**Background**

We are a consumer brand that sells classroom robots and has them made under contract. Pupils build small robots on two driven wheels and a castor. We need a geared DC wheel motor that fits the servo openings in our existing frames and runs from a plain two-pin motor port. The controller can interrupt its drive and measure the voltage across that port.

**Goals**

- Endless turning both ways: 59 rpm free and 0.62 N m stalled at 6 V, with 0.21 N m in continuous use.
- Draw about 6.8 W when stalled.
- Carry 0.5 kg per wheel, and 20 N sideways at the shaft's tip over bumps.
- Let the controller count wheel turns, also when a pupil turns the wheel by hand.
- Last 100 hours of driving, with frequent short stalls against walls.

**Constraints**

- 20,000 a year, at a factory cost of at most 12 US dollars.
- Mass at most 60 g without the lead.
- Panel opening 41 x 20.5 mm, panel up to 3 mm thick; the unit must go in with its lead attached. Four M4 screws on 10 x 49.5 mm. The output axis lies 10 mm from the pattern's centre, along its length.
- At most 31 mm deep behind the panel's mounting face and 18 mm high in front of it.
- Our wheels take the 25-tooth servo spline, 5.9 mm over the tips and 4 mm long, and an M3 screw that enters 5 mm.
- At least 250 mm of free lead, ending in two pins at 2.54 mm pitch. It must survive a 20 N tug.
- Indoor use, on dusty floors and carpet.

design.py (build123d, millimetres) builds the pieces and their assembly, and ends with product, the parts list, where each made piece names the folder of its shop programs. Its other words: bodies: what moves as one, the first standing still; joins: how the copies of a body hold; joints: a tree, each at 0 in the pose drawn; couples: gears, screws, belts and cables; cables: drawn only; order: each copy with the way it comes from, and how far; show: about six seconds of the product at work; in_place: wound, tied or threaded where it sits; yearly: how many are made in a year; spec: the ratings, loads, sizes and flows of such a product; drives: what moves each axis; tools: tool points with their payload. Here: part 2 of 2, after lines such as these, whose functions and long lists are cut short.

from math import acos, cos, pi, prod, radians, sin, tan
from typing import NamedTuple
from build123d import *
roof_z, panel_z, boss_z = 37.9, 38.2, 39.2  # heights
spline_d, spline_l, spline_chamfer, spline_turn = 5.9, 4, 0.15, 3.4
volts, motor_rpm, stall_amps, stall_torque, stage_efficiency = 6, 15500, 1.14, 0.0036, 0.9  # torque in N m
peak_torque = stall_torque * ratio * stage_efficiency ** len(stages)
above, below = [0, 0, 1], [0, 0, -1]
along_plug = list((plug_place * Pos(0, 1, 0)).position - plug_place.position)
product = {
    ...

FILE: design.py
    "order": [
        {"put": ["Middle case-1"]},
        {"group": "motor", "steps": [
            {"put": ["Motor stator-1", "Motor rotor-1"]},
            {"put": ["Motor pinion-1"], "from": above, "travel": 5},  # the shaft stands on the anvil, and a flat punch stops on its upper end
            {"put": ["Capacitor-1"], "from": below, "travel": 5},
        ]},
        {"put": ["@motor"], "from": below, "travel": 30},
        {"put": ["Motor screw-1", "Motor screw-2"], "from": above, "travel": 12},  # with thread lock, the motor held against the closed side of its pilot
        {"put": ["Lower bearing outer ring-1", "Lower bearing inner ring-1"], "from": above, "travel": 10},  # pressed by its outer ring
        {"group": "first", "steps": [{"put": ["First wheel-1"]}, {"put": ["First pinion-1"], "from": above, "travel": 5}]},
        {"put": ["@first"], "path": [[0, 3.3, 0], [0, 0, 10]]},  # down onto the deck, then into the tower's window
        {"put": ["Middle pin-1", "Far pin-1"], "from": above, "travel": 15},
        {"group": "second", "steps": [{"put": ["Second wheel-1"]}, {"put": ["Second pinion-1"], "from": above, "travel": 5}]},
        {"put": ["@second"], "from": above, "travel": 14},
        {"put": ["Output gear-1"], "from": above, "travel": 18},
        {"group": "third", "steps": [{"put": ["Third wheel-1"]}, {"put": ["Third pinion-1"], "from": below, "travel": 5}]},
        {"put": ["@third"], "from": above, "travel": 18},  # meshes and pins are greased now
        {"group": "cover", "steps": [
            {"put": ["Top cover-1"]},
            {"put": ["Bearing outer ring-1", "Bearing inner ring-1"], "from": below, "travel": 18},  # pressed by its outer ring
        ]},
        {"put": ["@cover"], "from": above, "travel": 24},
        {"put": ["Grommet-1"], "from": below, "travel": 10},  # on the lead, which is soldered to the lugs now
        {"put": ["Cable tie-1"], "in_place": "tied"},
        {"put": ["Bottom cover-1"], "from": below, "travel": 10},
        {"put": [f"Case screw-{k}" for k in (1, 2, 3, 4)], "from": below, "travel": 32},
        {"put": ["Label-1"], "from": above, "travel": 8},
        {"put": ["Header body-1", "Header pin-1", "Header pin-2"], "from": above, "travel": 10},
        {"put": ["Sleeve-1"], "from": along_plug, "travel": 10},  # slid down the lead over the solder joints, and shrunk
        {"put": ["Twist tie-1"], "in_place": "wound"},
    ],
    "show": [
        {"move": {"output": 720}, "seconds": 2.5, "steady": True},
        {"move": {"output": -360}, "seconds": 3.5, "steady": True},
    ],
    "spec": {
        "grams": 51,
        "volts": volts,
        "watts": round(volts * stall_amps, 1),
        "mates": [["Output gear-1", "M3"]],
        "loads": [
            {"joint": "output", "newton_metres": round(peak_torque, 2)},
            {"on": "Output gear-1", "newtons": 20, "way": [1, 0, 0], "at": [0, 0, boss_z + spline_l]},  # a wheel's share of the robot, over a bump
        ],
    },
}
